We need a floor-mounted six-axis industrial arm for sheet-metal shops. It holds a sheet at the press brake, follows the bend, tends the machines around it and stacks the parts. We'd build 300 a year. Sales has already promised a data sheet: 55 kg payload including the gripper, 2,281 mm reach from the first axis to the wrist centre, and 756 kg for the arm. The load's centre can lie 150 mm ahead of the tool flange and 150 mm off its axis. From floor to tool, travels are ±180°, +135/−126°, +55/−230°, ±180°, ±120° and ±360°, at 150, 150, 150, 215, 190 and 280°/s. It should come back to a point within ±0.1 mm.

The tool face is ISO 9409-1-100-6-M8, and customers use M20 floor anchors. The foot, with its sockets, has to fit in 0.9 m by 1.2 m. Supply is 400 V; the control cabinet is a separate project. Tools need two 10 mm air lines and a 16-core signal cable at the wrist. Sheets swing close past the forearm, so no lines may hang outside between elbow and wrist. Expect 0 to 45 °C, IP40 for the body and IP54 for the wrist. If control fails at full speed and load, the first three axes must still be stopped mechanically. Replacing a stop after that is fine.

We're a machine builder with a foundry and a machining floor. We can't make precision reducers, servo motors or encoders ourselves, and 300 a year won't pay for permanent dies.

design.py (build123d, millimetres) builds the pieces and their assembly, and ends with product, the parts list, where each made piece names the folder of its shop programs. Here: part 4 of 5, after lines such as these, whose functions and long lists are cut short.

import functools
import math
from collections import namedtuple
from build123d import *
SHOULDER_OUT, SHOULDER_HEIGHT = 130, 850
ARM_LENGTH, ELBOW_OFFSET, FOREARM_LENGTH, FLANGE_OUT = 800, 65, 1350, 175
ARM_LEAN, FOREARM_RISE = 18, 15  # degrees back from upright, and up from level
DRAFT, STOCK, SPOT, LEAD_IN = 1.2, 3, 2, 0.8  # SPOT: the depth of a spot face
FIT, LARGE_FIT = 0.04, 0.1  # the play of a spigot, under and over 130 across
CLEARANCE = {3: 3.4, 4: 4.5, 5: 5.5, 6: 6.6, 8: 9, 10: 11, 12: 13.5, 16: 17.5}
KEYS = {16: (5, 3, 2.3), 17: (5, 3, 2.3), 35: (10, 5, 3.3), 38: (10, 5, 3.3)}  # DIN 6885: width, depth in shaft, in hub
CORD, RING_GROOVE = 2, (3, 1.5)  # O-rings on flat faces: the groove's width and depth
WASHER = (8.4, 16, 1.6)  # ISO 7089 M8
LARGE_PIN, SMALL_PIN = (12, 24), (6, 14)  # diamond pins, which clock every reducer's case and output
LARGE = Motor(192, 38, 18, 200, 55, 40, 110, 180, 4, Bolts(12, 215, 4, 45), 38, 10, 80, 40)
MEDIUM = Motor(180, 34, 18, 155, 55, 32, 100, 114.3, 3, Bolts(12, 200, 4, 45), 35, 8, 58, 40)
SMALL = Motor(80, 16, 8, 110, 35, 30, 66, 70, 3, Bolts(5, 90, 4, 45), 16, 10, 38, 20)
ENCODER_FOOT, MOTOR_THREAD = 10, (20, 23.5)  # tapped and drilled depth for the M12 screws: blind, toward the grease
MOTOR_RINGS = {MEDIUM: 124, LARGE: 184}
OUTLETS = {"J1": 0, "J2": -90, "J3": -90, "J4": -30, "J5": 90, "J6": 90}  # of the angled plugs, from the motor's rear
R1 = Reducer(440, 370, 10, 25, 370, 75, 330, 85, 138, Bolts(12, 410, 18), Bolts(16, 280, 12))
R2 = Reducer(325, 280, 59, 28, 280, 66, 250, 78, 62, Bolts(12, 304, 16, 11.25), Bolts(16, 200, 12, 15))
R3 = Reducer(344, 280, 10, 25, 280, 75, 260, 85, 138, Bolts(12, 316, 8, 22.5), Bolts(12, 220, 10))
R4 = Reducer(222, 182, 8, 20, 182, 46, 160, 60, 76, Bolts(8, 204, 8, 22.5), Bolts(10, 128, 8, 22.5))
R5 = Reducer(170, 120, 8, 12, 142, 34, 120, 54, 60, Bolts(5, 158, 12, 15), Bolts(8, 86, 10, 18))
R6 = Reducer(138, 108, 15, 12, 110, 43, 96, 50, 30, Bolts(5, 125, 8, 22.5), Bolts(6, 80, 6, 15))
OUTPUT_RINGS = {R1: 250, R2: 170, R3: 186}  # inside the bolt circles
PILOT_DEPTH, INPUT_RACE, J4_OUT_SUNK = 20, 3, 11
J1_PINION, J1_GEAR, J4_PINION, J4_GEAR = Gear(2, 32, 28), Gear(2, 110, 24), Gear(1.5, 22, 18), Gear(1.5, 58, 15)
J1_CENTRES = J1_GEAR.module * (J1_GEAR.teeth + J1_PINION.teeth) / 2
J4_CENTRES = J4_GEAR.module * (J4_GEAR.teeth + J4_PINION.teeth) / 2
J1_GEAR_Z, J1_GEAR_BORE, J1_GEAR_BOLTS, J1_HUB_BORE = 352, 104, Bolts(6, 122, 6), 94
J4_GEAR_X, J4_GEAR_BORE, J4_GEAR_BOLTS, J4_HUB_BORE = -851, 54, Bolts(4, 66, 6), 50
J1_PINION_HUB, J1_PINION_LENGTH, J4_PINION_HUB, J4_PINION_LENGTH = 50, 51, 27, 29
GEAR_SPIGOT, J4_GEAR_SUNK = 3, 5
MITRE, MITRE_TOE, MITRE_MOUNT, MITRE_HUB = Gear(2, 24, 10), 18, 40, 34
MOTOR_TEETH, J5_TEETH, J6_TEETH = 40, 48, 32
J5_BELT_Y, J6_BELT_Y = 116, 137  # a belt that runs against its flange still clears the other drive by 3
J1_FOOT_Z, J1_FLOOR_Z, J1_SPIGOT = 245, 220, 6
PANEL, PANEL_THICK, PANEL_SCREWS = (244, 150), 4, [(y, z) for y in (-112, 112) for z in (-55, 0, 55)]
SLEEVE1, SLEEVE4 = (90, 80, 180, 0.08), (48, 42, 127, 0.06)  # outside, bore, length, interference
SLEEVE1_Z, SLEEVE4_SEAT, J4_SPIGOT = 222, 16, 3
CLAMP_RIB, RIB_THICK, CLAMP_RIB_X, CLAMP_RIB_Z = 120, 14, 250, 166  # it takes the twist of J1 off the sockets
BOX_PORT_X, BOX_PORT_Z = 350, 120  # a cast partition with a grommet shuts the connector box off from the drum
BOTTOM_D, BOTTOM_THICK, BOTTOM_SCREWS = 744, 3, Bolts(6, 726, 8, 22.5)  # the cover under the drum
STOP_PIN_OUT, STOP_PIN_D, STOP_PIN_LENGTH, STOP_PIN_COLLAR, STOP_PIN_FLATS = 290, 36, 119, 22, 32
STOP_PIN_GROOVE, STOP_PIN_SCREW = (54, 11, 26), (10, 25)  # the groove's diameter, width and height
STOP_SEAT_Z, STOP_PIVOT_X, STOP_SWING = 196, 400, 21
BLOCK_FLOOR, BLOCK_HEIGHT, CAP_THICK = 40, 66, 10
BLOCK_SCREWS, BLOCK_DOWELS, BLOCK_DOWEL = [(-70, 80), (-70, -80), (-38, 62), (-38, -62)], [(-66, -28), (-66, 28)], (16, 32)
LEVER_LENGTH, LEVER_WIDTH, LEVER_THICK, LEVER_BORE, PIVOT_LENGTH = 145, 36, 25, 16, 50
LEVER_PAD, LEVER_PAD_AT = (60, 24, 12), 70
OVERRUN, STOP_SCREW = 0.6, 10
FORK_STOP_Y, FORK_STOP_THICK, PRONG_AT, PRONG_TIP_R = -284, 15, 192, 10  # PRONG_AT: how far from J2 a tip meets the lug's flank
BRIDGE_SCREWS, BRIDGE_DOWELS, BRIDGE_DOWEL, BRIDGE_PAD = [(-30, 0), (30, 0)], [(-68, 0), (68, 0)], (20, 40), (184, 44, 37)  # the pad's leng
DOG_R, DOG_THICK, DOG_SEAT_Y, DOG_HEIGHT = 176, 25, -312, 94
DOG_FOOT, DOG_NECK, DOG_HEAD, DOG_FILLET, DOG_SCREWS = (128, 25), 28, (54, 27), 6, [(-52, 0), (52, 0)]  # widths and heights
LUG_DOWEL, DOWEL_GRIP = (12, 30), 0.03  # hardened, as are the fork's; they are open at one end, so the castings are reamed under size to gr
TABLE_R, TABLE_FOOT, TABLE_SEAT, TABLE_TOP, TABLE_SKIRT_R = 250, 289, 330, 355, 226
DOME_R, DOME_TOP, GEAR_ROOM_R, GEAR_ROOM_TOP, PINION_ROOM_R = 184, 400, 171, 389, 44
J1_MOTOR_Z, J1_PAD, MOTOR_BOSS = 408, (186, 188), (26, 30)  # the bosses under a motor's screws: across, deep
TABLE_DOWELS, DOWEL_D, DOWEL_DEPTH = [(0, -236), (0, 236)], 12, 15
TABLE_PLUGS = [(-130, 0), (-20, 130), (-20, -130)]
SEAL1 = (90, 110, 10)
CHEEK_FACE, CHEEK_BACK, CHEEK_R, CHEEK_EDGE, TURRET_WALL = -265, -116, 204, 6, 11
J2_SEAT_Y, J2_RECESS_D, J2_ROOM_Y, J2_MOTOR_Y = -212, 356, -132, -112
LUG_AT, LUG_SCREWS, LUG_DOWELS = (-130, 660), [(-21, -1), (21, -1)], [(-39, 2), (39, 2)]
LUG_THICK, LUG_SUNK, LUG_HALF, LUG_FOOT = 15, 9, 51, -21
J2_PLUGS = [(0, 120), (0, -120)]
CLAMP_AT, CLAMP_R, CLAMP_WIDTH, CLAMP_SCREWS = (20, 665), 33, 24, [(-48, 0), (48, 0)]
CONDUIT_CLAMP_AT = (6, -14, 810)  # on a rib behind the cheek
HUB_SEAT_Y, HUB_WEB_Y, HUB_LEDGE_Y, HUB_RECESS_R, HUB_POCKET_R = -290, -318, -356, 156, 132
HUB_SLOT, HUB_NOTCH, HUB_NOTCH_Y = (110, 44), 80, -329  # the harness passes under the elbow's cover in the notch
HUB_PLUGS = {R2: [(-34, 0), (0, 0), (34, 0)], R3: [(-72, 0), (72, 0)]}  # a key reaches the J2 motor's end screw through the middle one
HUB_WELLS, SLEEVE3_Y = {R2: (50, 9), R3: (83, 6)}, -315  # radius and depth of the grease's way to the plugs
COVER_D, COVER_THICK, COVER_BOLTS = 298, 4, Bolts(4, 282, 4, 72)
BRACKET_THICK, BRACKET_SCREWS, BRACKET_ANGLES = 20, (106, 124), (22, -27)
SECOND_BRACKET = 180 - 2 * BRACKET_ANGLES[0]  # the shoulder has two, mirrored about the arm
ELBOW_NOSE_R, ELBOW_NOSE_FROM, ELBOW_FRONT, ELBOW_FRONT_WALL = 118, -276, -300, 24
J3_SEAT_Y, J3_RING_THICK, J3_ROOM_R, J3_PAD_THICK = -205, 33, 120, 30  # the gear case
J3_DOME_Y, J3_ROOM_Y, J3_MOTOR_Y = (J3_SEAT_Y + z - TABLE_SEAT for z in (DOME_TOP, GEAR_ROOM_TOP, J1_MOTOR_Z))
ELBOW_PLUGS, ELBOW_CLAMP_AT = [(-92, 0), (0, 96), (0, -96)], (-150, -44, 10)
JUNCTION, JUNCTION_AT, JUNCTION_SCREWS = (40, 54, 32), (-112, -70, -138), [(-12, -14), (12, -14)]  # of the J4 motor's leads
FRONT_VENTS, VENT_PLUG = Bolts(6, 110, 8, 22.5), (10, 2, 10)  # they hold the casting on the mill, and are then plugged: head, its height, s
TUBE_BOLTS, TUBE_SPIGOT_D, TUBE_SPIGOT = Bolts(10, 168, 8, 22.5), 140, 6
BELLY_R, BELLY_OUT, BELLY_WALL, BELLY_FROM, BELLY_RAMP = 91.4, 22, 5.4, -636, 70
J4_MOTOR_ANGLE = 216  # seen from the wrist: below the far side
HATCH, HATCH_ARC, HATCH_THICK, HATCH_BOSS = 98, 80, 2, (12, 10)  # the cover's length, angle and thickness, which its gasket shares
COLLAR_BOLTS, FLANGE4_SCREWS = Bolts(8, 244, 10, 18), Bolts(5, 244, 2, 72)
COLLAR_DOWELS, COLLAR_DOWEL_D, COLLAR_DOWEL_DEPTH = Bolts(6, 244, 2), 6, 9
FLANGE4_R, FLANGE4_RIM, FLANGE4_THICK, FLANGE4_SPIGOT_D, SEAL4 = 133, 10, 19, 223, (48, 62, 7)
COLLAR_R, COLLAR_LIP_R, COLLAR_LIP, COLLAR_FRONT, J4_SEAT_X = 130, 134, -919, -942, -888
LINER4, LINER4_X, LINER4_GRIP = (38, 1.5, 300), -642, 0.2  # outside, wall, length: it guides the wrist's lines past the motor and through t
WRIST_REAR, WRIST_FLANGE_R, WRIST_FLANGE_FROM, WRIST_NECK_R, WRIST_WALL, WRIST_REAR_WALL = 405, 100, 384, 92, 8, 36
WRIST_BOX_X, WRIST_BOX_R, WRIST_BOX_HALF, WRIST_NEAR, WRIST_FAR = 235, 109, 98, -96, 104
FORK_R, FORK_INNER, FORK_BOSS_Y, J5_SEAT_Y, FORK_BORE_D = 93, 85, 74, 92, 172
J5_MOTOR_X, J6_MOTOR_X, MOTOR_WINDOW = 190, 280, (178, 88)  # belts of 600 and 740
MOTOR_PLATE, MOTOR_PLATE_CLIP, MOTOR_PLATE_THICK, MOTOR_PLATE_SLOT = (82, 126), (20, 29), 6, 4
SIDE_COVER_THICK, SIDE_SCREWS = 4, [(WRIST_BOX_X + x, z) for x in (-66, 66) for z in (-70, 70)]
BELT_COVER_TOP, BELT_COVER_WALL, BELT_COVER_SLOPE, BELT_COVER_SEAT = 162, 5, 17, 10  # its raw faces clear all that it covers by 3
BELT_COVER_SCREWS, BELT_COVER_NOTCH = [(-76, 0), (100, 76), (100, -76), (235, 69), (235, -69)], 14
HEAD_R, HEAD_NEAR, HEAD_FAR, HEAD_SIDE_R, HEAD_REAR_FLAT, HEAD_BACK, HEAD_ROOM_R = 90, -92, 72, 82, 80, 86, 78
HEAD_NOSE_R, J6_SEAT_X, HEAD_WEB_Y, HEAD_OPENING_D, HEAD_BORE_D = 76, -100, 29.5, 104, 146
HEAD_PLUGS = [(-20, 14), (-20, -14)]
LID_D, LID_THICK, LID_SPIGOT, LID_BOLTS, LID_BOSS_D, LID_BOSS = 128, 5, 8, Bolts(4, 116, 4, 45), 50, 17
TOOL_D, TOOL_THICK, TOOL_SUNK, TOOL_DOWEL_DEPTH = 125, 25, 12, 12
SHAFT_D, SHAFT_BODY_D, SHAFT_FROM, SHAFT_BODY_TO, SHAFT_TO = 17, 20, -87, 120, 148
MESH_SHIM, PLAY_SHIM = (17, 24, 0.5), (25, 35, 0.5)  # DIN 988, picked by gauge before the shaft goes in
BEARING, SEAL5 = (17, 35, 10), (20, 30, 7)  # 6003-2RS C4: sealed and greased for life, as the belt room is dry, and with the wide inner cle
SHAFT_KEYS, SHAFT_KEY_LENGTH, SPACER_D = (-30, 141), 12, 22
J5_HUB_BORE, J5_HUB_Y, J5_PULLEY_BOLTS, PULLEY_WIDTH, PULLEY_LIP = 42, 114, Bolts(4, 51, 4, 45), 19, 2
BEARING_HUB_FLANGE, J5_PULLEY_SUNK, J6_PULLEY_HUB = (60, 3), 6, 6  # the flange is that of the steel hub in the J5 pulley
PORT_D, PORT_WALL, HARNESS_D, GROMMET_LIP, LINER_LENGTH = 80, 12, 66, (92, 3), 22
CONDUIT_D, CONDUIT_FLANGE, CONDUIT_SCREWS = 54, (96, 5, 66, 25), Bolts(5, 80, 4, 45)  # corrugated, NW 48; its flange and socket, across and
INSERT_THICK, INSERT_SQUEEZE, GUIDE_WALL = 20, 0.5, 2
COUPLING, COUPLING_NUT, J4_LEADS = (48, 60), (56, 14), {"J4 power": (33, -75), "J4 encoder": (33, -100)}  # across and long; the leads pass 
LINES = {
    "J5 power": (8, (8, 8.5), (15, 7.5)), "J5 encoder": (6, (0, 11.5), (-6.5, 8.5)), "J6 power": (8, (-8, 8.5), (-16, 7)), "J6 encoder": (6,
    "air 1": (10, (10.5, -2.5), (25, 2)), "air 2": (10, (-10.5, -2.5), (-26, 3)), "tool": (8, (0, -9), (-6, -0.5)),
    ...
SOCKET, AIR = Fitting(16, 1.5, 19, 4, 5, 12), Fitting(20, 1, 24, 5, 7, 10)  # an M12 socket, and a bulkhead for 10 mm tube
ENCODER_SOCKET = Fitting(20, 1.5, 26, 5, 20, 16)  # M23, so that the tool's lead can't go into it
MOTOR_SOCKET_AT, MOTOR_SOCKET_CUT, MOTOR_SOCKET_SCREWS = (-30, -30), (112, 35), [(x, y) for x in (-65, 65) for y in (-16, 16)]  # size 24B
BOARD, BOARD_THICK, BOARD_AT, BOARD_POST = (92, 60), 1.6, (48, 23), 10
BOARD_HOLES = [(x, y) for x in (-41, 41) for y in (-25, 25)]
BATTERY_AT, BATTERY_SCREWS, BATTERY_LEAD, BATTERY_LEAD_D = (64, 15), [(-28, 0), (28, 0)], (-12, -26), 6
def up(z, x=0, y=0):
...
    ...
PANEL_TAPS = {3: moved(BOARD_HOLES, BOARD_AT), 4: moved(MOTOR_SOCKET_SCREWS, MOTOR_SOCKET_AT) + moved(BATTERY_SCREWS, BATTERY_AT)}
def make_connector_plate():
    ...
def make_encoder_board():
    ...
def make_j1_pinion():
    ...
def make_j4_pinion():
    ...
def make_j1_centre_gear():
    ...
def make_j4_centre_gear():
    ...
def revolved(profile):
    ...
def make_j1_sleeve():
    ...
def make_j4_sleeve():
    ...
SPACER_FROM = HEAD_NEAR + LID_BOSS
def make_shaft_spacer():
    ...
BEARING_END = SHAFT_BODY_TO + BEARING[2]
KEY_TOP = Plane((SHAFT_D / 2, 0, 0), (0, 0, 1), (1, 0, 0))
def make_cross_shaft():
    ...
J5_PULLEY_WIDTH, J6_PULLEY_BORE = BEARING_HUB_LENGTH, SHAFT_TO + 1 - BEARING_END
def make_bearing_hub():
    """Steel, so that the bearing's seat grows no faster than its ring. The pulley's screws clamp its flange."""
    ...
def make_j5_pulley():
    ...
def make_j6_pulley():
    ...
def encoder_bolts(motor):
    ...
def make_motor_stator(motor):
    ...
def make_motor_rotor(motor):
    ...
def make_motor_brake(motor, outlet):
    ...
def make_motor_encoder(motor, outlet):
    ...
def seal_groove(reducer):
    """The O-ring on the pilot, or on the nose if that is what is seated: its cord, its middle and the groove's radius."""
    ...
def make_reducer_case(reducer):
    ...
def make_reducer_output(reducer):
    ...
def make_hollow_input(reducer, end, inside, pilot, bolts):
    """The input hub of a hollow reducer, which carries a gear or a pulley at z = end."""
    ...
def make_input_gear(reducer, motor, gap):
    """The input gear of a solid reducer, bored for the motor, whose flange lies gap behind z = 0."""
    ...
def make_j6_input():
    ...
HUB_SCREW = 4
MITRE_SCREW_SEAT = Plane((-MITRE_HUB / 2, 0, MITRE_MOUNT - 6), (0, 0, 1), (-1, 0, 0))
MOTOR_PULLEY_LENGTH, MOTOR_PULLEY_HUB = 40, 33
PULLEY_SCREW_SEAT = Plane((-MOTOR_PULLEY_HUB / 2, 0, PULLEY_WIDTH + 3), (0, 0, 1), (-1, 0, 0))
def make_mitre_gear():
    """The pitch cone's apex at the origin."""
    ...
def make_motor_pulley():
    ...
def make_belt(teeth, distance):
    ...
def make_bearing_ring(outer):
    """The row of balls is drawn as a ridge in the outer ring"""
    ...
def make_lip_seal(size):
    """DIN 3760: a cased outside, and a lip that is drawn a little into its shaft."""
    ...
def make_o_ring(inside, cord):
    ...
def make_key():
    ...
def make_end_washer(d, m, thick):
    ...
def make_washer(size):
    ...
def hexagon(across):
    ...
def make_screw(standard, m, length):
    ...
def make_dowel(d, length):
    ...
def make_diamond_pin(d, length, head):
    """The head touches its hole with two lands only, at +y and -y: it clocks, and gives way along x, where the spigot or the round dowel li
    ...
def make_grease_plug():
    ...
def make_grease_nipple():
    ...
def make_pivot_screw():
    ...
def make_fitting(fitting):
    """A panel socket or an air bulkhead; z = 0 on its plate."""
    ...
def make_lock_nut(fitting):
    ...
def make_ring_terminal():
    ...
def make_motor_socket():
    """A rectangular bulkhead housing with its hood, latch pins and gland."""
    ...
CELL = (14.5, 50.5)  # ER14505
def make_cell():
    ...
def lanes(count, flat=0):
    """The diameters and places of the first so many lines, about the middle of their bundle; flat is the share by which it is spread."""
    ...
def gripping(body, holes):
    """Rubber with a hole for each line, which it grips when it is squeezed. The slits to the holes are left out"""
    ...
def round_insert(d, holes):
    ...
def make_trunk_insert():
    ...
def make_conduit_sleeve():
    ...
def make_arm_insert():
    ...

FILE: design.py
def make_hub_guide():
    """It lines the notch, and keeps the lines off the iron; they turn and slide in it."""
    height, cover = HUB_NOTCH_Y - HUB_LEDGE_Y, HUB_LANE_Y - HUB_LEDGE_Y
    with BuildPart() as guide:
        add(prism(up(-INSERT_THICK / 2), rounded(HUB_NOTCH, 2 * height, 4, (0, cover)), INSERT_THICK))
        cut(prism(up(-INSERT_THICK / 2), rounded(HUB_NOTCH - 2 * GUIDE_WALL, 2 * (height - GUIDE_WALL), 2, (0, cover)), INSERT_THICK),
            slab(-HUB_NOTCH, HUB_NOTCH, cover, 2 * height, -INSERT_THICK, INSERT_THICK))
    return guide.part


def make_elbow_insert():
    return round_insert(2 * CLAMP_R, lanes(11).values())


def make_wrist_insert():
    return round_insert(SLEEVE4[1], lanes(7).values())


def grommet(holes):
    """z = 0 in the middle of the wall."""
    r, lip, t, wall = PORT_D / 2 + INSERT_SQUEEZE, GROMMET_LIP[0] / 2, GROMMET_LIP[1], PORT_WALL / 2
    half = [(0, wall + t), (lip - 2, wall + t), (lip, wall + 1), (lip, wall), (r, wall)]
    return gripping(turned(Plane.XY, half + flipped(half)[::-1]), holes)


def make_box_grommet():
    return grommet(lanes(16).values())


def make_grommet():
    return grommet([(COUPLING[0] - 2 * INSERT_SQUEEZE, (0, 0)), *[(LINES[name][0], polar(*place)) for name, place in J4_LEADS.items()]])


COUPLING_REAR = PORT_WALL / 2 + GROMMET_LIP[1] + COUPLING_NUT[1]

def make_wrist_coupling():
    """Both halves, mated; its nut lies against the grommet, on the side of the open elbow."""
    (d, length), (nut, height) = COUPLING, COUPLING_NUT
    front, neck = COUPLING_REAR - height - length, COUPLING_REAR - height
    return revolved([(0, front), (d / 2 - 2, front), (d / 2, front + 2), (d / 2, neck), (nut / 2, neck), (nut / 2, COUPLING_REAR - 2), (nut / 2 - 2, COUPLING_REAR), (0, COUPLING_REAR)])


@functools.cache
def make_vent_plug():
    (head, height, length), r = VENT_PLUG, CLEARANCE[FRONT_VENTS.m] / 2 + 0.1
    return revolved([(0, -length), (r - 0.8, -length), (r, 2 - length), (r, 0), (head / 2, 0), (head / 2, height - 0.5), (head / 2 - 0.5, height), (0, height)])


def make_conduit_flange():
    """Its socket locks in the conduit's corrugations."""
    d, thick, socket, height = CONDUIT_FLANGE
    with BuildPart() as flange:
        add(turned(Plane.XY, [(CONDUIT_D / 2 - 2, 0), (d / 2, 0), (d / 2, thick), (socket / 2, thick), (socket / 2, height), (CONDUIT_D / 2, height), (CONDUIT_D / 2, thick), (CONDUIT_D / 2 - 2, thick)]))
        bore(up(thick), CLEARANCE[CONDUIT_SCREWS.m], thick, ring(CONDUIT_SCREWS))
    return flange.part


def make_junction_block():
    with BuildPart() as block:
        add(boss(Plane.XY, rounded(*JUNCTION[:2], 5), JUNCTION[2], 0, 2))
        bore(up(JUNCTION[2]), CLEARANCE[4], JUNCTION[2], JUNCTION_SCREWS)
    return block.part


@functools.cache
def make_sleeve_liner():
    r, b, length = SLEEVE1[1] / 2 + 0.2, HARNESS_D / 2, LINER_LENGTH
    return revolved([(b + 2, 0), (r - 1, 0), (r, 1), (r, length - 1), (r - 1, length), (b + 2, length), (b, length - 3), (b, 3)])


@functools.cache
def make_harness_clamp():
    """A saddle, which presses its insert onto the seat; the harness runs along y."""
    with BuildPart() as clamp:
        add(prism(near(CLAMP_WIDTH / 2), oval(4 * CLAMP_R + 6, 2 * CLAMP_R + 6, angle=90) & rounded(200, 100, 0, (0, 50)), CLAMP_WIDTH))
        add(prism(Plane.XY, rounded(116, CLAMP_WIDTH, 5), 3))
        cut(prism(near(CLAMP_WIDTH / 2), oval(4 * CLAMP_R, 2 * CLAMP_R, angle=90), CLAMP_WIDTH))
        bore(up(3), CLEARANCE[6], 3, CLAMP_SCREWS)
    return clamp.part


def make_battery_box():
    with BuildPart() as box:
        add(prism(Plane.XY, rounded(68, 40, 4), 3))
        add(prism(Plane.XY, rounded(44, 60, 5), 22))
        cut(prism(Plane.XY, rounded(CELL[0] + 0.2, CELL[1] + 0.2, 0), CELL[0] + 0.2))
        bore(up(3), CLEARANCE[4], 3, BATTERY_SCREWS)
        add(rod(Plane.XY, BATTERY_LEAD_D - 0.6, -PANEL_THICK - 1, 0, BATTERY_LEAD))  # the lead's sleeve
    return box.part


@functools.cache
def make_standoff():
    with BuildPart() as post:
        add(prism(Plane.XY, hexagon(5.5), BOARD_POST))
        add(rod(Plane.XY, 3, -PANEL_THICK, 0))
        bore(up(BOARD_POST), 3, 7)
    return post.part


# ================================================================ Where things lie
ARM = Location((-SHOULDER_OUT, 0, SHOULDER_HEIGHT), (0, ARM_LEAN, 0))
ELBOW = ARM * Location((0, 0, ARM_LENGTH), (0, FOREARM_RISE - ARM_LEAN, 0))
TUBE = ELBOW * Pos(0, 0, ELBOW_OFFSET)
WRIST = TUBE * Pos(-FOREARM_LENGTH, 0, 0)
WORLD = Location()


def at(place, points=((0, 0),), z=0, flip=False):
    """Places on a face; flip turns them to look the other way."""
    return [place * Location((x, y, z), (180 * flip, 0, 0)) for x, y in points]


REDUCER = {"J1": on(WORLD, down(TABLE_SEAT)), "J2": on(WORLD, J2_SEAT), "J3": on(ELBOW, J3_SEAT), "J4": on(TUBE, fore(J4_SEAT_X)), "J5": on(WRIST, near(J5_SEAT_Y)), "J6": on(WRIST, J6_SEAT)}
OUTPUT = {**REDUCER, "J2": on(ARM, near(J2_SEAT_Y)), "J3": on(ARM, near(J3_SEAT_Y, 0, ARM_LENGTH))}
FLANGE4_AT, COLLAR_AT, LID_AT, TOOL_AT = on(TUBE, TUBE_FRONT), on(TUBE, fore(COLLAR_REAR)), on(WRIST, far(HEAD_NEAR)), REDUCER["J6"] * Pos(0, 0, R6.face)
MOTOR = {"J1": on(WORLD, down(J1_MOTOR_Z, J1_CENTRES), 180), "J2": on(WORLD, near(J2_MOTOR_Y, *SHOULDER), -90), "J3": on(ELBOW, near(J3_MOTOR_Y, J1_CENTRES), 90),
         "J4": FLANGE4_AT * Location((*polar(J4_CENTRES, J4_MOTOR_ANGLE), 0), (0, 0, J4_MOTOR_ANGLE - 180)), "J5": on(WRIST, far(WRIST_FAR, J5_MOTOR_X), 180), "J6": on(WRIST, far(WRIST_FAR, J6_MOTOR_X), 180)}
ROTOR = {**MOTOR, "J1": MOTOR["J1"] * Rot(Z=180 / J1_PINION.teeth), "J2": REDUCER["J2"] * Pos(0, 0, J2_SEAT_Y - J2_MOTOR_Y), "J3": MOTOR["J3"] * Rot(Z=180 / J1_PINION.teeth),
         "J4": MOTOR["J4"] * Rot(Z=180 / J4_PINION.teeth)}
MOTORS = {"J1": MEDIUM, "J2": LARGE, "J3": MEDIUM, "J4": SMALL, "J5": SMALL, "J6": SMALL}
REDUCERS = {"J1": R1, "J2": R2, "J3": R3, "J4": R4, "J5": R5, "J6": R6}
PINIONS = {j: ROTOR[j] * Pos(0, 0, MOTORS[j].collar) for j in ("J1", "J3", "J4")}
GEARS = {**{j: at(REDUCER[j], z=TABLE_SEAT - J1_GEAR_Z, flip=True)[0] for j in ("J1", "J3")}, "J4": on(TUBE, aft(J4_GEAR_X - J4_GEAR.width), 180 - J4_MOTOR_ANGLE)}
SLEEVES = {"J1": Pos(0, 0, SLEEVE1_Z), "J3": on(ARM, far(SLEEVE3_Y, 0, ARM_LENGTH))}
HUB_COVERS = [on(ARM, near(HUB_LEDGE_Y, 0, s), angle) for (s, _), angle in zip(HUBS, BRACKET_ANGLES)]
BRACKET_SEATS = [HUB_COVERS[0], HUB_COVERS[0] * Rot(Z=SECOND_BRACKET), HUB_COVERS[1]]
BRACKETS = [seat * Location((0, BRACKET_THICK / 2, COVER_THICK), (90, 0, 0)) for seat in BRACKET_SEATS]
SHAFT_AT = on(WRIST, far(0), 180)
MITRES = [on(WRIST, near(0), 180), on(WRIST, fore(0), 180 + 180 / MITRE.teeth)]
MOTOR_PULLEYS = [MOTOR["J5"] * Pos(0, 0, SMALL.collar), MOTOR["J6"] * Location((0, 0, SMALL.collar + MOTOR_PULLEY_LENGTH), (180, 0, 0))]
J5_PULLEY_AT, J6_PULLEY_AT = on(WRIST, far(J5_HUB_Y)), SHAFT_AT * Pos(0, 0, BEARING_END)
BEARINGS = [SHAFT_AT * Pos(0, 0, SPACER_FROM - BEARING[2]), SHAFT_AT * Pos(0, 0, SHAFT_BODY_TO)]
PANEL_AT, SIDE_AT, STOP_AT = on(WORLD, BOX_FACE), on(WRIST, near(WRIST_NEAR)), on(WORLD, STOP_SEAT)
BOARD_PLACE = at(PANEL_AT, [BOARD_AT], -BOARD_POST, True)[0]
WASHER_BIG, WASHER_SMALL = (44, 8, 6), (23, 5, 4)  # across, screw, thick
WASHERS = {**{j: PINIONS[j] * Pos(0, 0, J1_PINION_LENGTH) for j in ("J1", "J3")}, "J4": PINIONS["J4"] * Pos(0, 0, J4_PINION_LENGTH), "J6": J6_PULLEY_AT * Pos(0, 0, J6_PULLEY_BORE)}
FLAT_WASHERS = {"Collar washer": at(on(TUBE, COLLAR_SCREW_SEAT), ring(COLLAR_BOLTS)), "J5 output washer": at(on(WRIST, near(HEAD_WEB_Y)), ring(R5.out_bolts))}
LINERS = [sleeve * Pos(0, 0, z) for sleeve in SLEEVES.values() for z in (0, SLEEVE1[2] - LINER_LENGTH)]
CLAMPS = {"Turret": on(WORLD, CLAMP_SEAT), "Base": on(WORLD, BASE_CLAMP_SEAT), "Conduit": on(WORLD, CONDUIT_CLAMP_SEAT), "Elbow": on(ELBOW, ELBOW_CLAMP_SEAT)}
PORT_AT, JUNCTION_PLACE = on(ARM, ARM_PORT_SEAT), on(ELBOW, JUNCTION_SEAT)
LEVER_PADS = [on(STOP_AT, Plane((*on_flank(side, LEVER_PAD_AT, LEVER_PAD[2]), BLOCK_FLOOR + LEVER_THICK / 2), polar(1, -side * STOP_SWING), polar(1, -side * (90 + STOP_SWING)))) for side in (1, -1)]
BOTTOM_AT, HATCH_AT = on(WORLD, BOTTOM_SEAT), on(TUBE, HATCH_SEAT.offset(-BELLY_R))
SHOULDER_STOP_AT, ELBOW_STOP_AT = on(ARM, BRIDGE_SEAT), on(ARM, DOG_SEAT) * Location((0, DOG_THICK / 2, 0), (90, 0, 0))
VENT_PLUGS = at(on(ELBOW, TUBE_SEAT), ring(FRONT_VENTS), PORT_WALL - ELBOW_FRONT_WALL)
EARTHS = [on(WORLD, BASE_EARTH_SEAT, 180), on(ARM, ARM_EARTH_SEAT, -90)]  # on spots that are left bare
NIPPLE_AT = on(COLLAR_AT, COLLAR_PORTS[0])
PLUGS = {"turntable": at(Pos(0, 0, DOME_TOP), TABLE_PLUGS), "turret": at(on(WORLD, far(CHEEK_BACK, *SHOULDER)), J2_PLUGS),
         "lower arm": [p for s, reducer in HUBS for p in at(on(ARM, near(HUB_WEB_Y, 0, s)), HUB_PLUGS[reducer])], "head": at(on(WRIST, aft(HEAD_BACK)), HEAD_PLUGS),
         "neck": [on(WORLD, seat) for seat in NECK_SEATS], "elbow": at(on(ELBOW, far(J3_DOME_Y)), ELBOW_PLUGS), "collar": [on(COLLAR_AT, COLLAR_PORTS[1])]}
FITTINGS = {kind: at(PANEL_AT, points, PANEL_THICK) + at(SIDE_AT, SIDE_FITTINGS.get(kind, []), SIDE_COVER_THICK) for kind, points in PANEL_FITTINGS.items()}
LOCK_NUTS = {kind: at(PANEL_AT, points, 0, True) + at(SIDE_AT, SIDE_FITTINGS.get(kind, []), 0, True) for kind, points in PANEL_FITTINGS.items()}
DOWELS = {  # name: its size, and for each copy the body, the piece that it is pressed into, and the mouth of its hole
    "Large dowel": (LARGE_PIN, [("base", "Base", on(WORLD, J1_OUT_PIN)), ("turret", "Turntable", on(WORLD, J1_CASE_PIN)), ("turret", "Turret", on(WORLD, J2_CASE_PIN)),
                                *[("lower arm", "Lower arm", on(ARM, seat)) for seat in HUB_PINS], *[("forearm", "Elbow housing", on(ELBOW, seat)) for seat in (J3_CASE_PIN, TUBE_PIN)],
                                ("turret", "Turntable", on(WORLD, up(TABLE_TOP, *TABLE_DOWELS[1]), 90))]),
    "Lug dowel": (LUG_DOWEL, [("turret", "Turret", p) for p in at(on(WORLD, LUG_SEAT), LUG_DOWELS)]),
    "Fork dowel": (BRIDGE_DOWEL, [("lower arm", "Lower arm", p) for p in at(SHOULDER_STOP_AT, BRIDGE_DOWELS, FORK_STOP_THICK - BRIDGE_DOWEL[1] / 2)]),
    "Small dowel": (SMALL_PIN, [("forearm", "Collar", on(COLLAR_AT, J4_CASE_PIN)), *[("wrist", "Wrist body", on(WRIST, seat)) for seat in (J4_OUT_PIN, J5_CASE_PIN)],
                                *[("head", "Head", on(WRIST, seat)) for seat in (J5_OUT_PIN, J6_CASE_PIN)], ("flange", "Tool flange", on(TOOL_AT, J6_OUT_PIN))]),
}
DIAMOND_PINS = ("Large dowel", "Small dowel")
COLLAR_PINS, COLLAR_PIN = at(FLANGE4_AT, ring(COLLAR_DOWELS), -COLLAR_DOWEL_DEPTH), (COLLAR_DOWEL_D, 2 * COLLAR_DOWEL_DEPTH + FLANGE4_RIM)  # they pass clear through the motor flange
FACE_RINGS = {  # the face of the groove, and the ring's bore
    "J1 motor ring": (on(WORLD, J1_MOTOR_SEAT), MOTOR_RINGS[MEDIUM]), "J2 motor ring": (on(WORLD, J2_MOTOR_SEAT), MOTOR_RINGS[LARGE]), "J3 motor ring": (on(ELBOW, J3_MOTOR_SEAT), MOTOR_RINGS[MEDIUM]),
    "J1 output ring": (Pos(0, 0, J1_FOOT_Z), OUTPUT_RINGS[R1]), "J2 output ring": (on(ARM, far(HUB_SEAT_Y)), OUTPUT_RINGS[R2]), "J3 output ring": (on(ARM, far(HUB_SEAT_Y, 0, ARM_LENGTH)), OUTPUT_RINGS[R3]),
}
# Flange sealant closes the faces that have no room for a groove: the outputs of J4 and J5, the J4 motor's seat, and the wrist's two covers


# ---- The harness's way: each station has the number of lines that pass it, and the side from which their lanes are counted
Station = namedtuple("Station", "body place count flat")


def station(body, frame, point, heading, side, count, flat=0):
    ahead, side = Vector(heading).normalized(), Vector(side)
    return Station(body, on(frame, Plane(point, side - ahead * ahead.dot(side), -ahead)), count, flat)


def slack(start, end, frame, corners, radius):
    """The stations of a loop between two others: straights that meet in bends of that radius, along which the lanes turn evenly."""
    points, way = [start.place.position, *[(frame * Pos(p)).position for p in corners], end.place.position], []
    for a, b, c in zip(points, points[1:], points[2:]):
        u, v = (b - a).normalized(), (c - b).normalized()
        half = math.radians(u.get_angle(v)) / 2
        reach, rise = radius * math.tan(half), radius / math.cos(half) - radius
        way += [(b - u * reach, u), (b + (v - u).normalized() * rise, (u + v).normalized()), (b + v * reach, v)]
    first, last = Plane(start.place), Plane(end.place)
    here, before, side, length, places = first.origin, -first.z_dir, first.x_dir, 0, []
    for p, ahead in [*way, (last.origin, -last.z_dir)]:
        if p == last.origin or min((p - here).length, (p - last.origin).length) > radius / 2:
            side = side - (before + ahead) * (side.dot(ahead) / (1 + before.dot(ahead)))
            here, before, length = p, ahead, length + (p - here).length
            places.append((p, ahead, side, length))
    turn = side.get_signed_angle(last.x_dir, before) / length
    return [station(start.body, WORLD, p, ahead, side.rotate(Axis((0, 0, 0), ahead), turn * run), start.count) for p, ahead, side, run in places[:-1]]


UP, DOWN, NEAR, FAR, FRONT, REAR = (0, 0, 1), (0, 0, -1), (0, -1, 0), (0, 1, 0), (-1, 0, 0), (1, 0, 0)
GRIPS = {  # rubber holds each line on both sides of J1 to J4, so that no twist or pull reaches a plug
    "base": station("base", WORLD, (CLAMP_RIB_X, 0, CLAMP_RIB_Z - CLAMP_R), FRONT, NEAR, 16),
    "turret": station("turret", WORLD, (CLAMP_AT[0], CHEEK_BACK + CLAMP_R, CLAMP_AT[1]), UP, NEAR, 16),
    "conduit": station("turret", WORLD, Vector(CONDUIT_CLAMP_AT) + (CLAMP_R, 0, 0), FAR, UP, 12),
    "arm": station("lower arm", PORT_AT, (0, 0, -INSERT_THICK / 2), DOWN, REAR, 12),
    "elbow": station("forearm", ELBOW, Vector(ELBOW_CLAMP_AT) + (0, CLAMP_R, 0), FRONT, FAR, 11),
    "port": station("forearm", TUBE, (ELBOW_FRONT + ELBOW_FRONT_WALL - PORT_WALL / 2, 0, 0), FRONT, FAR, 7),
    "wrist": station("wrist", WRIST, (WRIST_REAR - J4_SPIGOT - SLEEVE4_SEAT + INSERT_THICK / 2, 0, 0), FRONT, FAR, 7),
}
BOX_PORT = station("base", WORLD, (BOX_PORT_X, 0, BOX_PORT_Z), FRONT, NEAR, 16)
HUB_GUIDE = station("lower arm", ARM, (0, HUB_LANE_Y, ARM_LENGTH - HUB_POCKET_R - INSERT_THICK / 2), UP, REAR, 12, 1)


def shifted(stand, back):
    return stand._replace(place=stand.place * Pos(0, 0, back))


def through(stand, length=CLAMP_WIDTH):
    return [shifted(stand, side * length / 2) for side in (1, -1)]


def gripped(name):
    return through(GRIPS[name])


# Between its grips each line is 1.1 m long or more for J1 and J4, and 1.3 m for J3. From the middle of the range it twists by 165 and 110 degrees a metre, of the 180 that it is rated for
J1_LOOP = [(125, 0, 133), (160, -230, 125), (-95, -215, 120), (0, 0, 95)], 95  # a bow in the drum: its corners, and the radius of its bends
J3_LOOP = [(56, -394, 500), (76, -390, 225), (-76, -390, 225), (-66, -390, 390), (0, -350, 560)], 72  # it hangs in the lower arm
J4_LOOP = [(-365, 0, 0), (-425, -28, -53), (-590, -28, -53), (-590, -14, 53), (-395, 14, 53), (-395, 28, -53), (-545, 28, -53), (-610, 0, 0)], 52  # it also lets the wrist be drawn 200 off the tube, still plugged in
HUB_BEND_R, HUB_BEND_FROM, HUB_BEND_GROWTH = 72, 74, 4.5  # the bundle grows round as it turns into the J3 sleeve
J1_MOUTH, J4_MOUTH = station("base", SLEEVES["J1"], (0, 0, -7), UP, NEAR, 16), station("forearm", TUBE, (LINER4_X, 0, 0), FRONT, FAR, 7)
HUB_MOUTH = station("lower arm", ARM, (0, -350, 590), UP, REAR, 12)
COUPLING_ENDS = [shifted(GRIPS["port"], COUPLING_REAR - z) for z in (0, COUPLING_NUT[1] + COUPLING[1])]
HUB_BEND = [station("lower arm", ARM, (0, *polar(HUB_BEND_R + k * HUB_BEND_GROWTH, 180 - 45 * k, (HUB_LANE_Y + HUB_BEND_R, ARM_LENGTH - HUB_BEND_FROM))), (0, *polar(1, 90 - 45 * k)), REAR, 11, 1 - k / 2)
            for k in range(3)]
CONDUIT_WAY = [  # one loop, on the far side, serves J2; the forearm clears it at every angle of J3
    *gripped("conduit"), station("turret", WORLD, (63, 218, 720), (0.45, 0.8, -0.4), (0.3, 0.2, 0.9), 12), station("turret", WORLD, (184, 369, 745), (0.6, 0.45, 0.6), (0, -0.8, 0.6), 12),
    station("turret", WORLD, (272, 318, 979), (-0.15, -0.75, 0.65), (-0.2, -0.6, -0.7), 12), station("lower arm", WORLD, (207, 175, 1032), (-0.55, -0.8, 0), (0.2, -0.2, -0.9), 12),
    station("lower arm", WORLD, (121, 26, 1049), (-0.3, -0.9, 0.3), (0.4, -0.5, -0.8), 12), station("lower arm", WORLD, (99, -91, 1160), (-0.07, -0.36, 0.93), (0.6, -0.8, -0.3), 12),
    station("lower arm", WORLD, (84, -159, 1265), (-0.1, -0.75, 0.65), (0.8, -0.5, -0.4), 12), *[station("lower arm", PORT_AT, (0, 0, CONDUIT_FLANGE[k]), DOWN, REAR, 12) for k in (3, 1)],
]
TRUNK = [
    *through(BOX_PORT, PORT_WALL + 2 * GROMMET_LIP[1]), *gripped("base"), *slack(gripped("base")[1], J1_MOUTH, WORLD, *J1_LOOP), J1_MOUTH, shifted(J1_MOUTH, -SLEEVE1[2] - 7),
    station("turret", WORLD, (-4, -12, 480), (0, -0.3, 1), NEAR, 16), *gripped("turret"), *CONDUIT_WAY,
    gripped("arm")[1], *slack(gripped("arm")[1], HUB_MOUTH, ARM, *J3_LOOP), HUB_MOUTH, *through(HUB_GUIDE), *HUB_BEND,
    station("lower arm", SLEEVES["J3"], (0, 0, SLEEVE1[2]), UP, REAR, 11), *gripped("elbow"), COUPLING_ENDS[0],
]
FOREARM_WAY = [COUPLING_ENDS[1], *slack(COUPLING_ENDS[1], J4_MOUTH, TUBE, *J4_LOOP), J4_MOUTH, *gripped("wrist")]


def case_screws(joint, points=None):
    return at(REDUCER[joint], points or ring(REDUCERS[joint].case_bolts), REDUCERS[joint].flange)


def motor_screws(joint):
    return at(MOTOR[joint], ring(MOTORS[joint].bolts), -MOTORS[joint].flange, True)


def encoder_screws(joint):
    motor = MOTORS[joint]
    return at(MOTOR[joint], ring(encoder_bolts(motor)), -motor.stator - motor.brake - ENCODER_FOOT, True)


# Cap screws are class 12.9, and go in with threadlocker, all but the earth screws. In and on aluminium they are tightened only to the torque of class 8.8;
# there, those that carry the payload have 2.3 diameters of thread or more, and the M8 heads bear on hardened washers
CAP, SUNK, GRUB = "ISO4762", "ISO10642", "ISO4026"
SCREWS = {  # name: body, standard, thread, length, places
    "J1 foot screw": ("base", CAP, 16, 50, at(on(WORLD, down(J1_FLOOR_Z + SPOT)), ring(R1.out_bolts))),
    "Stop block screw": ("base", CAP, 12, 100, at(STOP_AT, BLOCK_SCREWS, BLOCK_HEIGHT + CAP_THICK)),
    "Plate screw": ("base", CAP, 6, 12, at(PANEL_AT, PANEL_SCREWS, PANEL_THICK)),
    "Socket screw": ("base", CAP, 4, 10, at(PANEL_AT, moved(MOTOR_SOCKET_SCREWS, MOTOR_SOCKET_AT), PANEL_THICK + 5)),
    "Battery screw": ("base", CAP, 4, 8, at(PANEL_AT, moved(BATTERY_SCREWS, BATTERY_AT), PANEL_THICK + 3)),
    "Base earth screw": ("base", CAP, 6, 10, at(EARTHS[0], z=1)),
    "Base clamp screw": ("base", CAP, 6, 12, at(CLAMPS["Base"], CLAMP_SCREWS, 3)),

    "Bottom screw": ("base", CAP, BOTTOM_SCREWS.m, 12, at(BOTTOM_AT, ring(BOTTOM_SCREWS), BOTTOM_THICK)),
    "Board screw": ("base", CAP, 3, 6, at(BOARD_PLACE, BOARD_HOLES, BOARD_THICK)),
    "J1 case screw": ("turret", CAP, 12, 70, case_screws("J1", TURRET_BOLTS)),
    "J1 pad screw": ("turret", CAP, 12, 45, case_screws("J1", PAD_BOLTS)),
    "J1 motor screw": ("turret", CAP, 12, 35, motor_screws("J1")),
    "J2 case screw": ("turret", CAP, 12, 50, case_screws("J2")),
    "J2 motor screw": ("turret", CAP, 12, 35, motor_screws("J2")),
    "Lug screw": ("turret", CAP, 10, 20, at(on(WORLD, LUG_SEAT), LUG_SCREWS, LUG_THICK - LUG_SUNK)),
    "Turret clamp screw": ("turret", CAP, 6, 12, at(CLAMPS["Turret"], CLAMP_SCREWS, 3)),
    "Conduit clamp screw": ("turret", CAP, 6, 12, at(CLAMPS["Conduit"], CLAMP_SCREWS, 3)),
    "Stop pin screw": ("turret", GRUB, *STOP_PIN_SCREW, [on(WORLD, STOP_SCREW_SEAT)]),
    "J1 gear screw": ("J1 input", CAP, 6, 35, at(GEARS["J1"], ring(J1_GEAR_BOLTS), J1_GEAR.width)),
    "J3 gear screw": ("J3 input", CAP, 6, 35, at(GEARS["J3"], ring(J1_GEAR_BOLTS), J1_GEAR.width)),
    "J1 end screw": ("J1 rotor", SUNK, 8, 25, at(WASHERS["J1"], z=WASHER_BIG[2])),
    "J2 end screw": ("J2 rotor", CAP, 8, 30, at(ROTOR["J2"], z=LARGE.reach + 12)),
    "J3 end screw": ("J3 rotor", SUNK, 8, 25, at(WASHERS["J3"], z=WASHER_BIG[2])),
    "J2 output screw": ("lower arm", CAP, 16, 55, at(on(ARM, near(HUB_WEB_Y + SPOT)), ring(R2.out_bolts))),
    "J3 output screw": ("lower arm", CAP, 12, 50, at(on(ARM, near(HUB_WEB_Y + SPOT, 0, ARM_LENGTH)), ring(R3.out_bolts))),
    "Shoulder stop screw": ("lower arm", CAP, STOP_SCREW, 25, at(SHOULDER_STOP_AT, BRIDGE_SCREWS, FORK_STOP_THICK - STOP_SCREW)),
    "Elbow stop screw": ("lower arm", CAP, STOP_SCREW, 45, at(on(ARM, DOG_SEAT), DOG_SCREWS, DOG_FOOT[1])),
    "Arm earth screw": ("lower arm", CAP, 6, 10, at(EARTHS[1], z=1)),
    "Conduit flange screw": ("lower arm", CAP, 5, 14, at(PORT_AT, ring(CONDUIT_SCREWS), CONDUIT_FLANGE[1])),
    "Hub cover screw": ("lower arm", SUNK, 4, 12, [p for cover in HUB_COVERS for p in at(cover, ring(COVER_BOLTS), COVER_THICK)]),
    "Bracket screw": ("lower arm", CAP, 5, 12, [p for seat in BRACKET_SEATS for p in at(seat, BRACKET_HOLES, 0, True)]),
    "J3 case screw": ("forearm", CAP, 12, 45, case_screws("J3")),
    "Elbow clamp screw": ("forearm", CAP, 6, 12, at(CLAMPS["Elbow"], CLAMP_SCREWS, 3)),
    "Junction screw": ("forearm", CAP, 4, 40, at(JUNCTION_PLACE, JUNCTION_SCREWS, JUNCTION[2])),
    "J3 motor screw": ("forearm", CAP, 12, 35, motor_screws("J3")),
    "Tube screw": ("forearm", CAP, 10, 45, at(on(ELBOW, TUBE_SCREW_SEAT), ring(TUBE_BOLTS))),
    "Collar screw": ("forearm", CAP, 8, 55, [p * Pos(0, 0, WASHER[2]) for p in FLAT_WASHERS["Collar washer"]]),
    "Hatch screw": ("forearm", CAP, 4, 12, [on(TUBE, seat) for seat in hatch_screw_seats(HATCH_R + HATCH_THICK)]),
    "Motor flange screw": ("forearm", SUNK, 5, 20, at(FLANGE4_AT, ring(FLANGE4_SCREWS), 0, True)),
    "J4 case screw": ("forearm", CAP, 8, 40, at(REDUCER["J4"], ring(R4.case_bolts), 0, True)),
    "J4 motor screw": ("forearm", CAP, 5, 16, motor_screws("J4")),
    "J4 gear screw": ("J4 input", CAP, 4, 20, at(GEARS["J4"], ring(J4_GEAR_BOLTS), J4_GEAR.width - J4_GEAR_SUNK)),
    "J4 end screw": ("J4 rotor", SUNK, 5, 16, at(WASHERS["J4"], z=WASHER_SMALL[2])),
    "J4 output screw": ("wrist", CAP, 10, 80, at(REDUCER["J4"], ring(R4.out_bolts), J4_OUT_SUNK - R4.back, True)),
    "J5 case screw": ("wrist", CAP, 5, 25, case_screws("J5")),
    "J5 motor screw": ("wrist", CAP, 5, 14, motor_screws("J5")),
    "J6 motor screw": ("wrist", CAP, 5, 14, motor_screws("J6")),
    "Tension screw": ("wrist", CAP, 5, 14, at(on(WRIST, far(WRIST_FAR + MOTOR_PLATE_THICK)), WRIST_PLATE_SCREWS)),
    "Belt cover screw": ("wrist", CAP, 5, 20, at(on(WRIST, far(WRIST_FAR + BELT_COVER_SEAT)), BELT_COVER_SCREWS)),
    "Side cover screw": ("wrist", SUNK, 4, 10, at(SIDE_AT, SIDE_SCREWS, SIDE_COVER_THICK)),
    "J5 pulley screw": ("J5 input", CAP, 4, 20, at(J5_PULLEY_AT, ring(J5_PULLEY_BOLTS), J5_PULLEY_WIDTH - J5_PULLEY_SUNK)),
    "J5 set screw": ("J5 rotor", GRUB, HUB_SCREW, 8, at(on(MOTOR_PULLEYS[0], PULLEY_SCREW_SEAT), z=-0.5)),
    "J6 set screw": ("J6 rotor", GRUB, HUB_SCREW, 8, at(on(MOTOR_PULLEYS[1], PULLEY_SCREW_SEAT), z=-0.5)),
    "Shaft end screw": ("cross shaft", SUNK, 5, 14, at(WASHERS["J6"], z=WASHER_SMALL[2])),
    "Mitre set screw": ("J6 input", GRUB, HUB_SCREW, 8, at(on(MITRES[1], MITRE_SCREW_SEAT), z=-0.5)),
    "J5 output screw": ("head", CAP, 8, 25, [p * Pos(0, 0, WASHER[2]) for p in FLAT_WASHERS["J5 output washer"]]),
    "J6 case screw": ("head", CAP, 5, 25, case_screws("J6")),
    "Lid screw": ("head", SUNK, 4, 12, at(LID_AT, ring(LID_BOLTS), -LID_THICK, True)),
    "Nose set screw": ("head", GRUB, 4, 10, [on(REDUCER["J6"], seat.offset(-FIT / 2)) for seat in NOSE_SCREW_SEATS]),
    "J1 encoder screw": ("turret", CAP, 4, 16, encoder_screws("J1")),
    "J2 encoder screw": ("turret", CAP, 4, 16, encoder_screws("J2")),
    "J3 encoder screw": ("forearm", CAP, 4, 16, encoder_screws("J3")),
    "J4 encoder screw": ("forearm", CAP, 4, 16, encoder_screws("J4")),
    "J5 encoder screw": ("wrist", CAP, 4, 16, encoder_screws("J5")),
    "J6 encoder screw": ("wrist", CAP, 4, 16, encoder_screws("J6")),
    "Flange screw": ("flange", CAP, 6, 25, at(TOOL_AT, ring(R6.out_bolts), TOOL_THICK - TOOL_SUNK)),
}


def screws(name):
    _, standard, m, length, places = SCREWS[name]
    return [place * make_screw(standard, m, length) for place in places]


def dowels(name):
    size, copies = DOWELS[name]
    pin = make_diamond_pin(*size, size[1] / 2) if name in DIAMOND_PINS else make_dowel(*size)
    return [place * Pos(0, 0, -size[1] / 2) * pin for *_, place in copies]


def pilot_ring(joint):
    cord, middle, floor = seal_groove(REDUCERS[joint])
    return REDUCER[joint] * Pos(0, 0, middle) * make_o_ring(round(2 * floor), cord)


def face_ring(name):
    place, inside = FACE_RINGS[name]
    return place * Pos(0, 0, -RING_GROOVE[1] / 2) * make_o_ring(inside, CORD)


SPIGOT_RINGS = {"J4": (FLANGE4_SPIGOT_D - 3, 2), "lid": (HEAD_OPENING_D - 3, 2)}

if __name__ == "__main__":
    assembly = Compound(children=[
        WORLD * make_base(),  # Base-1
        SLEEVES["J1"] * make_j1_sleeve(),  # J1 sleeve-1
        STOP_AT * make_stop_block(),  # Stop block-1
        *[p * make_dowel(*BLOCK_DOWEL) for p in at(STOP_AT, BLOCK_DOWELS, -BLOCK_DOWEL[1] / 2)],  # Stop dowel
        *[p * make_lever_pad() for p in LEVER_PADS],  # Lever pad
        STOP_AT * Pos(0, 0, BLOCK_FLOOR) * make_stop_lever(),  # Stop lever-1
        STOP_AT * Pos(0, 0, BLOCK_HEIGHT) * make_stop_cap(),  # Stop cap-1
        STOP_AT * Pos(0, 0, PIVOT_SEAT) * make_pivot_screw(),  # Pivot screw-1
        *dowels("Large dowel"),  # Large dowel
        *dowels("Small dowel"),  # Small dowel
        *dowels("Lug dowel"),  # Lug dowel
        *dowels("Fork dowel"),  # Fork dowel
        BOTTOM_AT * make_bottom_cover(),  # Bottom cover-1
        BOX_PORT.place * make_box_grommet(),  # Box grommet-1
        PANEL_AT * make_connector_plate(),  # Connector plate-1
        PANEL_AT * Pos(*MOTOR_SOCKET_AT, PANEL_THICK) * make_motor_socket(),  # Motor socket-1
        PANEL_AT * Pos(*BATTERY_AT, PANEL_THICK) * make_battery_box(),  # Battery box-1
        *[p * make_fitting(SOCKET) for p in FITTINGS[SOCKET]],  # Signal socket
        *[p * make_lock_nut(SOCKET) for p in LOCK_NUTS[SOCKET]],  # Socket nut
        FITTINGS[ENCODER_SOCKET][0] * make_fitting(ENCODER_SOCKET),  # Encoder socket-1
        LOCK_NUTS[ENCODER_SOCKET][0] * make_lock_nut(ENCODER_SOCKET),  # Encoder socket nut-1
        *[p * make_fitting(AIR) for p in FITTINGS[AIR]],  # Air fitting
        *[p * make_lock_nut(AIR) for p in LOCK_NUTS[AIR]],  # Air nut
        *[p * make_ring_terminal() for p in EARTHS],  # Ring terminal
        PANEL_AT * Location((BATTERY_AT[0], BATTERY_AT[1] + CELL[1] / 2, PANEL_THICK + CELL[0] / 2 + 0.1), (90, 0, 0)) * make_cell(),  # Cell-1
        GRIPS["port"].place * make_grommet(),  # Grommet-1
        GRIPS["port"].place * make_wrist_coupling(),  # Wrist coupling-1
        *[p * make_vent_plug() for p in VENT_PLUGS],  # Vent plug
        *[p * make_sleeve_liner() for p in LINERS],  # Sleeve liner
        *[p * make_harness_clamp() for p in CLAMPS.values()],  # Harness clamp
        *[GRIPS[name].place * make_trunk_insert() for name in ("turret", "base")],  # Trunk insert
        GRIPS["conduit"].place * make_conduit_sleeve(),  # Conduit sleeve-1
        PORT_AT * make_conduit_flange(),  # Conduit flange-1
        GRIPS["arm"].place * make_arm_insert(),  # Arm insert-1
        HUB_GUIDE.place * make_hub_guide(),  # Hub guide-1
        GRIPS["elbow"].place * make_elbow_insert(),  # Elbow insert-1
        GRIPS["wrist"].place * make_wrist_insert(),  # Wrist insert-1
        JUNCTION_PLACE * make_junction_block(),  # Junction block-1
        *[p * make_standoff() for p in at(PANEL_AT, PANEL_TAPS[3], 0, True)],  # Standoff
        BOARD_PLACE * make_encoder_board(),  # Encoder board-1
        WORLD * make_turntable(),  # Turntable-1
        WORLD * make_turret(),  # Turret-1
        Pos(*TABLE_DOWELS[0], TABLE_TOP - DOWEL_DEPTH) * make_dowel(DOWEL_D, 2 * DOWEL_DEPTH),  # Turret dowel-1
        Pos(0, 0, DOME_TOP - SEAL1[2]) * make_lip_seal(SEAL1),  # J1 lip seal-1
        Pos(-STOP_PIN_OUT, 0, TABLE_TOP) * make_stop_pin(),  # Stop pin-1
        on(WORLD, LUG_SEAT) * make_shoulder_lug(),  # Shoulder lug-1
        GEARS["J1"] * make_j1_centre_gear(),  # J1 centre gear-1
        PINIONS["J1"] * make_j1_pinion(),  # J1 pinion-1
        *[WASHERS[j] * make_end_washer(*WASHER_BIG) for j in ("J1", "J3")],  # Large end washer
        ARM * make_lower_arm(),  # Lower arm-1
        SHOULDER_STOP_AT * make_shoulder_stop(),  # Shoulder stop-1
        ELBOW_STOP_AT * make_elbow_stop(),  # Elbow stop-1
        SLEEVES["J3"] * make_j1_sleeve(),  # J3 sleeve-1
        HUB_COVERS[0] * make_shoulder_cover(),  # Shoulder cover-1
        HUB_COVERS[1] * make_hub_cover(),  # Hub cover-1
        *[p * bracket for bracket in [make_shoulder_bracket()] for p in BRACKETS[:2]],  # Shoulder bracket
        BRACKETS[2] * make_elbow_bracket(),  # Elbow bracket-1
        ELBOW * make_elbow_housing(),  # Elbow housing-1
        on(ELBOW, far(J3_DOME_Y - SEAL1[2])) * make_lip_seal(SEAL1),  # J3 lip seal-1
        GEARS["J3"] * make_j1_centre_gear(),  # J3 centre gear-1
        PINIONS["J3"] * make_j1_pinion(),  # J3 pinion-1
        TUBE * make_forearm_tube(),  # Forearm tube-1
        HATCH_AT * make_hatch_gasket(),  # Hatch gasket-1
        HATCH_AT * make_tube_hatch(),  # Tube hatch-1
        FLANGE4_AT * make_j4_motor_flange(),  # J4 motor flange-1
        on(TUBE, fore(LINER4_X)) * make_j4_liner(),  # J4 liner-1
        COLLAR_PINS[0] * make_dowel(*COLLAR_PIN),  # Collar dowel-1
        COLLAR_PINS[1] * make_diamond_pin(*COLLAR_PIN, COLLAR_DOWEL_DEPTH + FLANGE4_RIM),  # Collar diamond pin-1
        FLANGE4_AT * Pos(0, 0, FLANGE4_RIM + 3.9) * make_o_ring(*SPIGOT_RINGS["J4"]),  # Motor flange O-ring-1
        FLANGE4_AT * Location((0, 0, FLANGE4_THICK), (180, 0, 0)) * make_lip_seal(SEAL4),  # J4 lip seal-1
        COLLAR_AT * make_collar(),  # Collar-1
        *[p * make_washer(WASHER) for p in FLAT_WASHERS["Collar washer"]],  # Collar washer
        GEARS["J4"] * make_j4_centre_gear(),  # J4 centre gear-1
        PINIONS["J4"] * make_j4_pinion(),  # J4 pinion-1
        *[WASHERS[j] * make_end_washer(*WASHER_SMALL) for j in ("J4", "J6")],  # Small end washer
        WRIST * make_wrist_body(),  # Wrist body-1
        on(WRIST, WRIST_SEAT.offset(-J4_SPIGOT - SLEEVE4_SEAT)) * make_j4_sleeve(),  # J4 sleeve-1
        SIDE_AT * make_side_cover(),  # Side cover-1
        WRIST * make_belt_cover(),  # Belt cover-1
        *[MOTOR[j] * plate for plate in [make_motor_plate()] for j in ("J5", "J6")],  # Motor plate
        *[p * make_motor_pulley() for p in MOTOR_PULLEYS],  # Motor pulley
        J5_PULLEY_AT * make_bearing_hub(),  # Bearing hub-1
        J5_PULLEY_AT * make_j5_pulley(),  # J5 pulley-1
        J6_PULLEY_AT * make_j6_pulley(),  # J6 pulley-1
        on(WRIST, far(J5_BELT_Y)) * make_belt(J5_TEETH, J5_MOTOR_X),  # J5 belt-1
        on(WRIST, far(J6_BELT_Y)) * make_belt(J6_TEETH, J6_MOTOR_X),  # J6 belt-1
        WRIST * make_head(),  # Head-1
        *[p * make_washer(WASHER) for p in FLAT_WASHERS["J5 output washer"]],  # J5 output washer
        on(WRIST, far(J5_OUT_Y - SEAL5[2])) * make_lip_seal(SEAL5),  # Shaft lip seal-1
        LID_AT * make_head_lid(),  # Head lid-1
        LID_AT * Pos(0, 0, 3.9) * make_o_ring(*SPIGOT_RINGS["lid"]),  # Lid O-ring-1
        SHAFT_AT * make_cross_shaft(),  # Cross shaft-1
        SHAFT_AT * Pos(0, 0, SPACER_FROM) * make_shaft_spacer(),  # Shaft spacer-1

        SHAFT_AT * Pos(0, 0, -MITRE_TOE) * make_washer(MESH_SHIM),  # Mesh shim-1
        BEARINGS[0] * Pos(0, 0, -PLAY_SHIM[2]) * make_washer(PLAY_SHIM),  # Play shim-1
        *[p * make_key() for p in at(on(SHAFT_AT, KEY_TOP), [(z, 0) for z in SHAFT_KEYS], -KEYS[SHAFT_D][1])],  # Key
        *[p * make_bearing_ring(False) for p in BEARINGS],  # Bearing inner ring
        *[p * make_bearing_ring(True) for p in BEARINGS],  # Bearing outer ring
        *[p * make_mitre_gear() for p in MITRES],  # Mitre gear
        REDUCER["J6"] * make_nose_ring(),  # Nose ring-1
        TOOL_AT * make_tool_flange(),  # Tool flange-1
        *[p * make_grease_plug() for places in PLUGS.values() for p in places],  # Grease plug
        NIPPLE_AT * make_grease_nipple(),  # Grease nipple-1
        face_ring("J1 motor ring"),  # J1 motor ring-1
        face_ring("J1 output ring"),  # J1 output ring-1
        face_ring("J2 motor ring"),  # J2 motor ring-1
        face_ring("J2 output ring"),  # J2 output ring-1
        face_ring("J3 motor ring"),  # J3 motor ring-1
        face_ring("J3 output ring"),  # J3 output ring-1
        MOTOR["J1"] * make_motor_stator(MEDIUM),  # J1 stator-1
        ROTOR["J1"] * make_motor_rotor(MEDIUM),  # J1 rotor-1
        MOTOR["J1"] * make_motor_brake(MEDIUM, OUTLETS["J1"]),  # J1 brake-1
        MOTOR["J1"] * make_motor_encoder(MEDIUM, OUTLETS["J1"]),  # J1 encoder-1
        REDUCER["J1"] * make_reducer_case(R1),  # J1 reducer case-1
        OUTPUT["J1"] * make_reducer_output(R1),  # J1 reducer output-1
        REDUCER["J1"] * make_hollow_input(R1, TABLE_SEAT - J1_GEAR_Z, J1_HUB_BORE, J1_GEAR_BORE, J1_GEAR_BOLTS),  # J1 reducer input-1
        pilot_ring("J1"),  # J1 O-ring-1
        MOTOR["J2"] * make_motor_stator(LARGE),  # J2 stator-1
        ROTOR["J2"] * make_motor_rotor(LARGE),  # J2 rotor-1
        MOTOR["J2"] * make_motor_brake(LARGE, OUTLETS["J2"]),  # J2 brake-1
        MOTOR["J2"] * make_motor_encoder(LARGE, OUTLETS["J2"]),  # J2 encoder-1
        REDUCER["J2"] * make_reducer_case(R2),  # J2 reducer case-1
        OUTPUT["J2"] * make_reducer_output(R2),  # J2 reducer output-1
        REDUCER["J2"] * make_input_gear(R2, LARGE, J2_MOTOR_Y - J2_SEAT_Y),  # J2 reducer input-1
        pilot_ring("J2"),  # J2 O-ring-1
        MOTOR["J3"] * make_motor_stator(MEDIUM),  # J3 stator-1
        ROTOR["J3"] * make_motor_rotor(MEDIUM),  # J3 rotor-1
        MOTOR["J3"] * make_motor_brake(MEDIUM, OUTLETS["J3"]),  # J3 brake-1
        MOTOR["J3"] * make_motor_encoder(MEDIUM, OUTLETS["J3"]),  # J3 encoder-1
        REDUCER["J3"] * make_reducer_case(R3),  # J3 reducer case-1
        OUTPUT["J3"] * make_reducer_output(R3),  # J3 reducer output-1
        REDUCER["J3"] * make_hollow_input(R3, TABLE_SEAT - J1_GEAR_Z, J1_HUB_BORE, J1_GEAR_BORE, J1_GEAR_BOLTS),  # J3 reducer input-1
        pilot_ring("J3"),  # J3 O-ring-1
        MOTOR["J4"] * make_motor_stator(SMALL),  # J4 stator-1
        ROTOR["J4"] * make_motor_rotor(SMALL),  # J4 rotor-1
        MOTOR["J4"] * make_motor_brake(SMALL, OUTLETS["J4"]),  # J4 brake-1
        MOTOR["J4"] * make_motor_encoder(SMALL, OUTLETS["J4"]),  # J4 encoder-1
        REDUCER["J4"] * make_reducer_case(R4),  # J4 reducer case-1
        OUTPUT["J4"] * make_reducer_output(R4),  # J4 reducer output-1
        REDUCER["J4"] * Rot(Z=J4_MOTOR_ANGLE) * make_hollow_input(R4, J4_SEAT_X - J4_GEAR_X + J4_GEAR.width, J4_HUB_BORE, J4_GEAR_BORE, J4_GEAR_BOLTS),  # J4 reducer input-1
        pilot_ring("J4"),  # J4 O-ring-1
        MOTOR["J5"] * make_motor_stator(SMALL),  # J5 stator-1
        ROTOR["J5"] * make_motor_rotor(SMALL),  # J5 rotor-1
        MOTOR["J5"] * make_motor_brake(SMALL, OUTLETS["J5"]),  # J5 brake-1
        MOTOR["J5"] * make_motor_encoder(SMALL, OUTLETS["J5"]),  # J5 encoder-1
        REDUCER["J5"] * make_reducer_case(R5),  # J5 reducer case-1
        OUTPUT["J5"] * make_reducer_output(R5),  # J5 reducer output-1
        REDUCER["J5"] * make_hollow_input(R5, J5_SEAT_Y - J5_HUB_Y, J5_HUB_BORE, 0, J5_PULLEY_BOLTS),  # J5 reducer input-1
        pilot_ring("J5"),  # J5 O-ring-1
        MOTOR["J6"] * make_motor_stator(SMALL),  # J6 stator-1
        ROTOR["J6"] * make_motor_rotor(SMALL),  # J6 rotor-1
        MOTOR["J6"] * make_motor_brake(SMALL, OUTLETS["J6"]),  # J6 brake-1
        MOTOR["J6"] * make_motor_encoder(SMALL, OUTLETS["J6"]),  # J6 encoder-1
        REDUCER["J6"] * make_reducer_case(R6),  # J6 reducer case-1
        OUTPUT["J6"] * make_reducer_output(R6),  # J6 reducer output-1
        REDUCER["J6"] * Rot(Z=180 + 180 / MITRE.teeth) * make_j6_input(),  # J6 reducer input-1
        pilot_ring("J6"),  # J6 O-ring-1
        *screws("J1 foot screw"),  # J1 foot screw
        *screws("Stop block screw"),  # Stop block screw
        *screws("Plate screw"),  # Plate screw
        *screws("Socket screw"),  # Socket screw
        *screws("Battery screw"),  # Battery screw
        *screws("Base earth screw"),  # Base earth screw
        *screws("Base clamp screw"),  # Base clamp screw
        *screws("Bottom screw"),  # Bottom screw
        *screws("Board screw"),  # Board screw
        *screws("J1 case screw"),  # J1 case screw
        *screws("J1 pad screw"),  # J1 pad screw
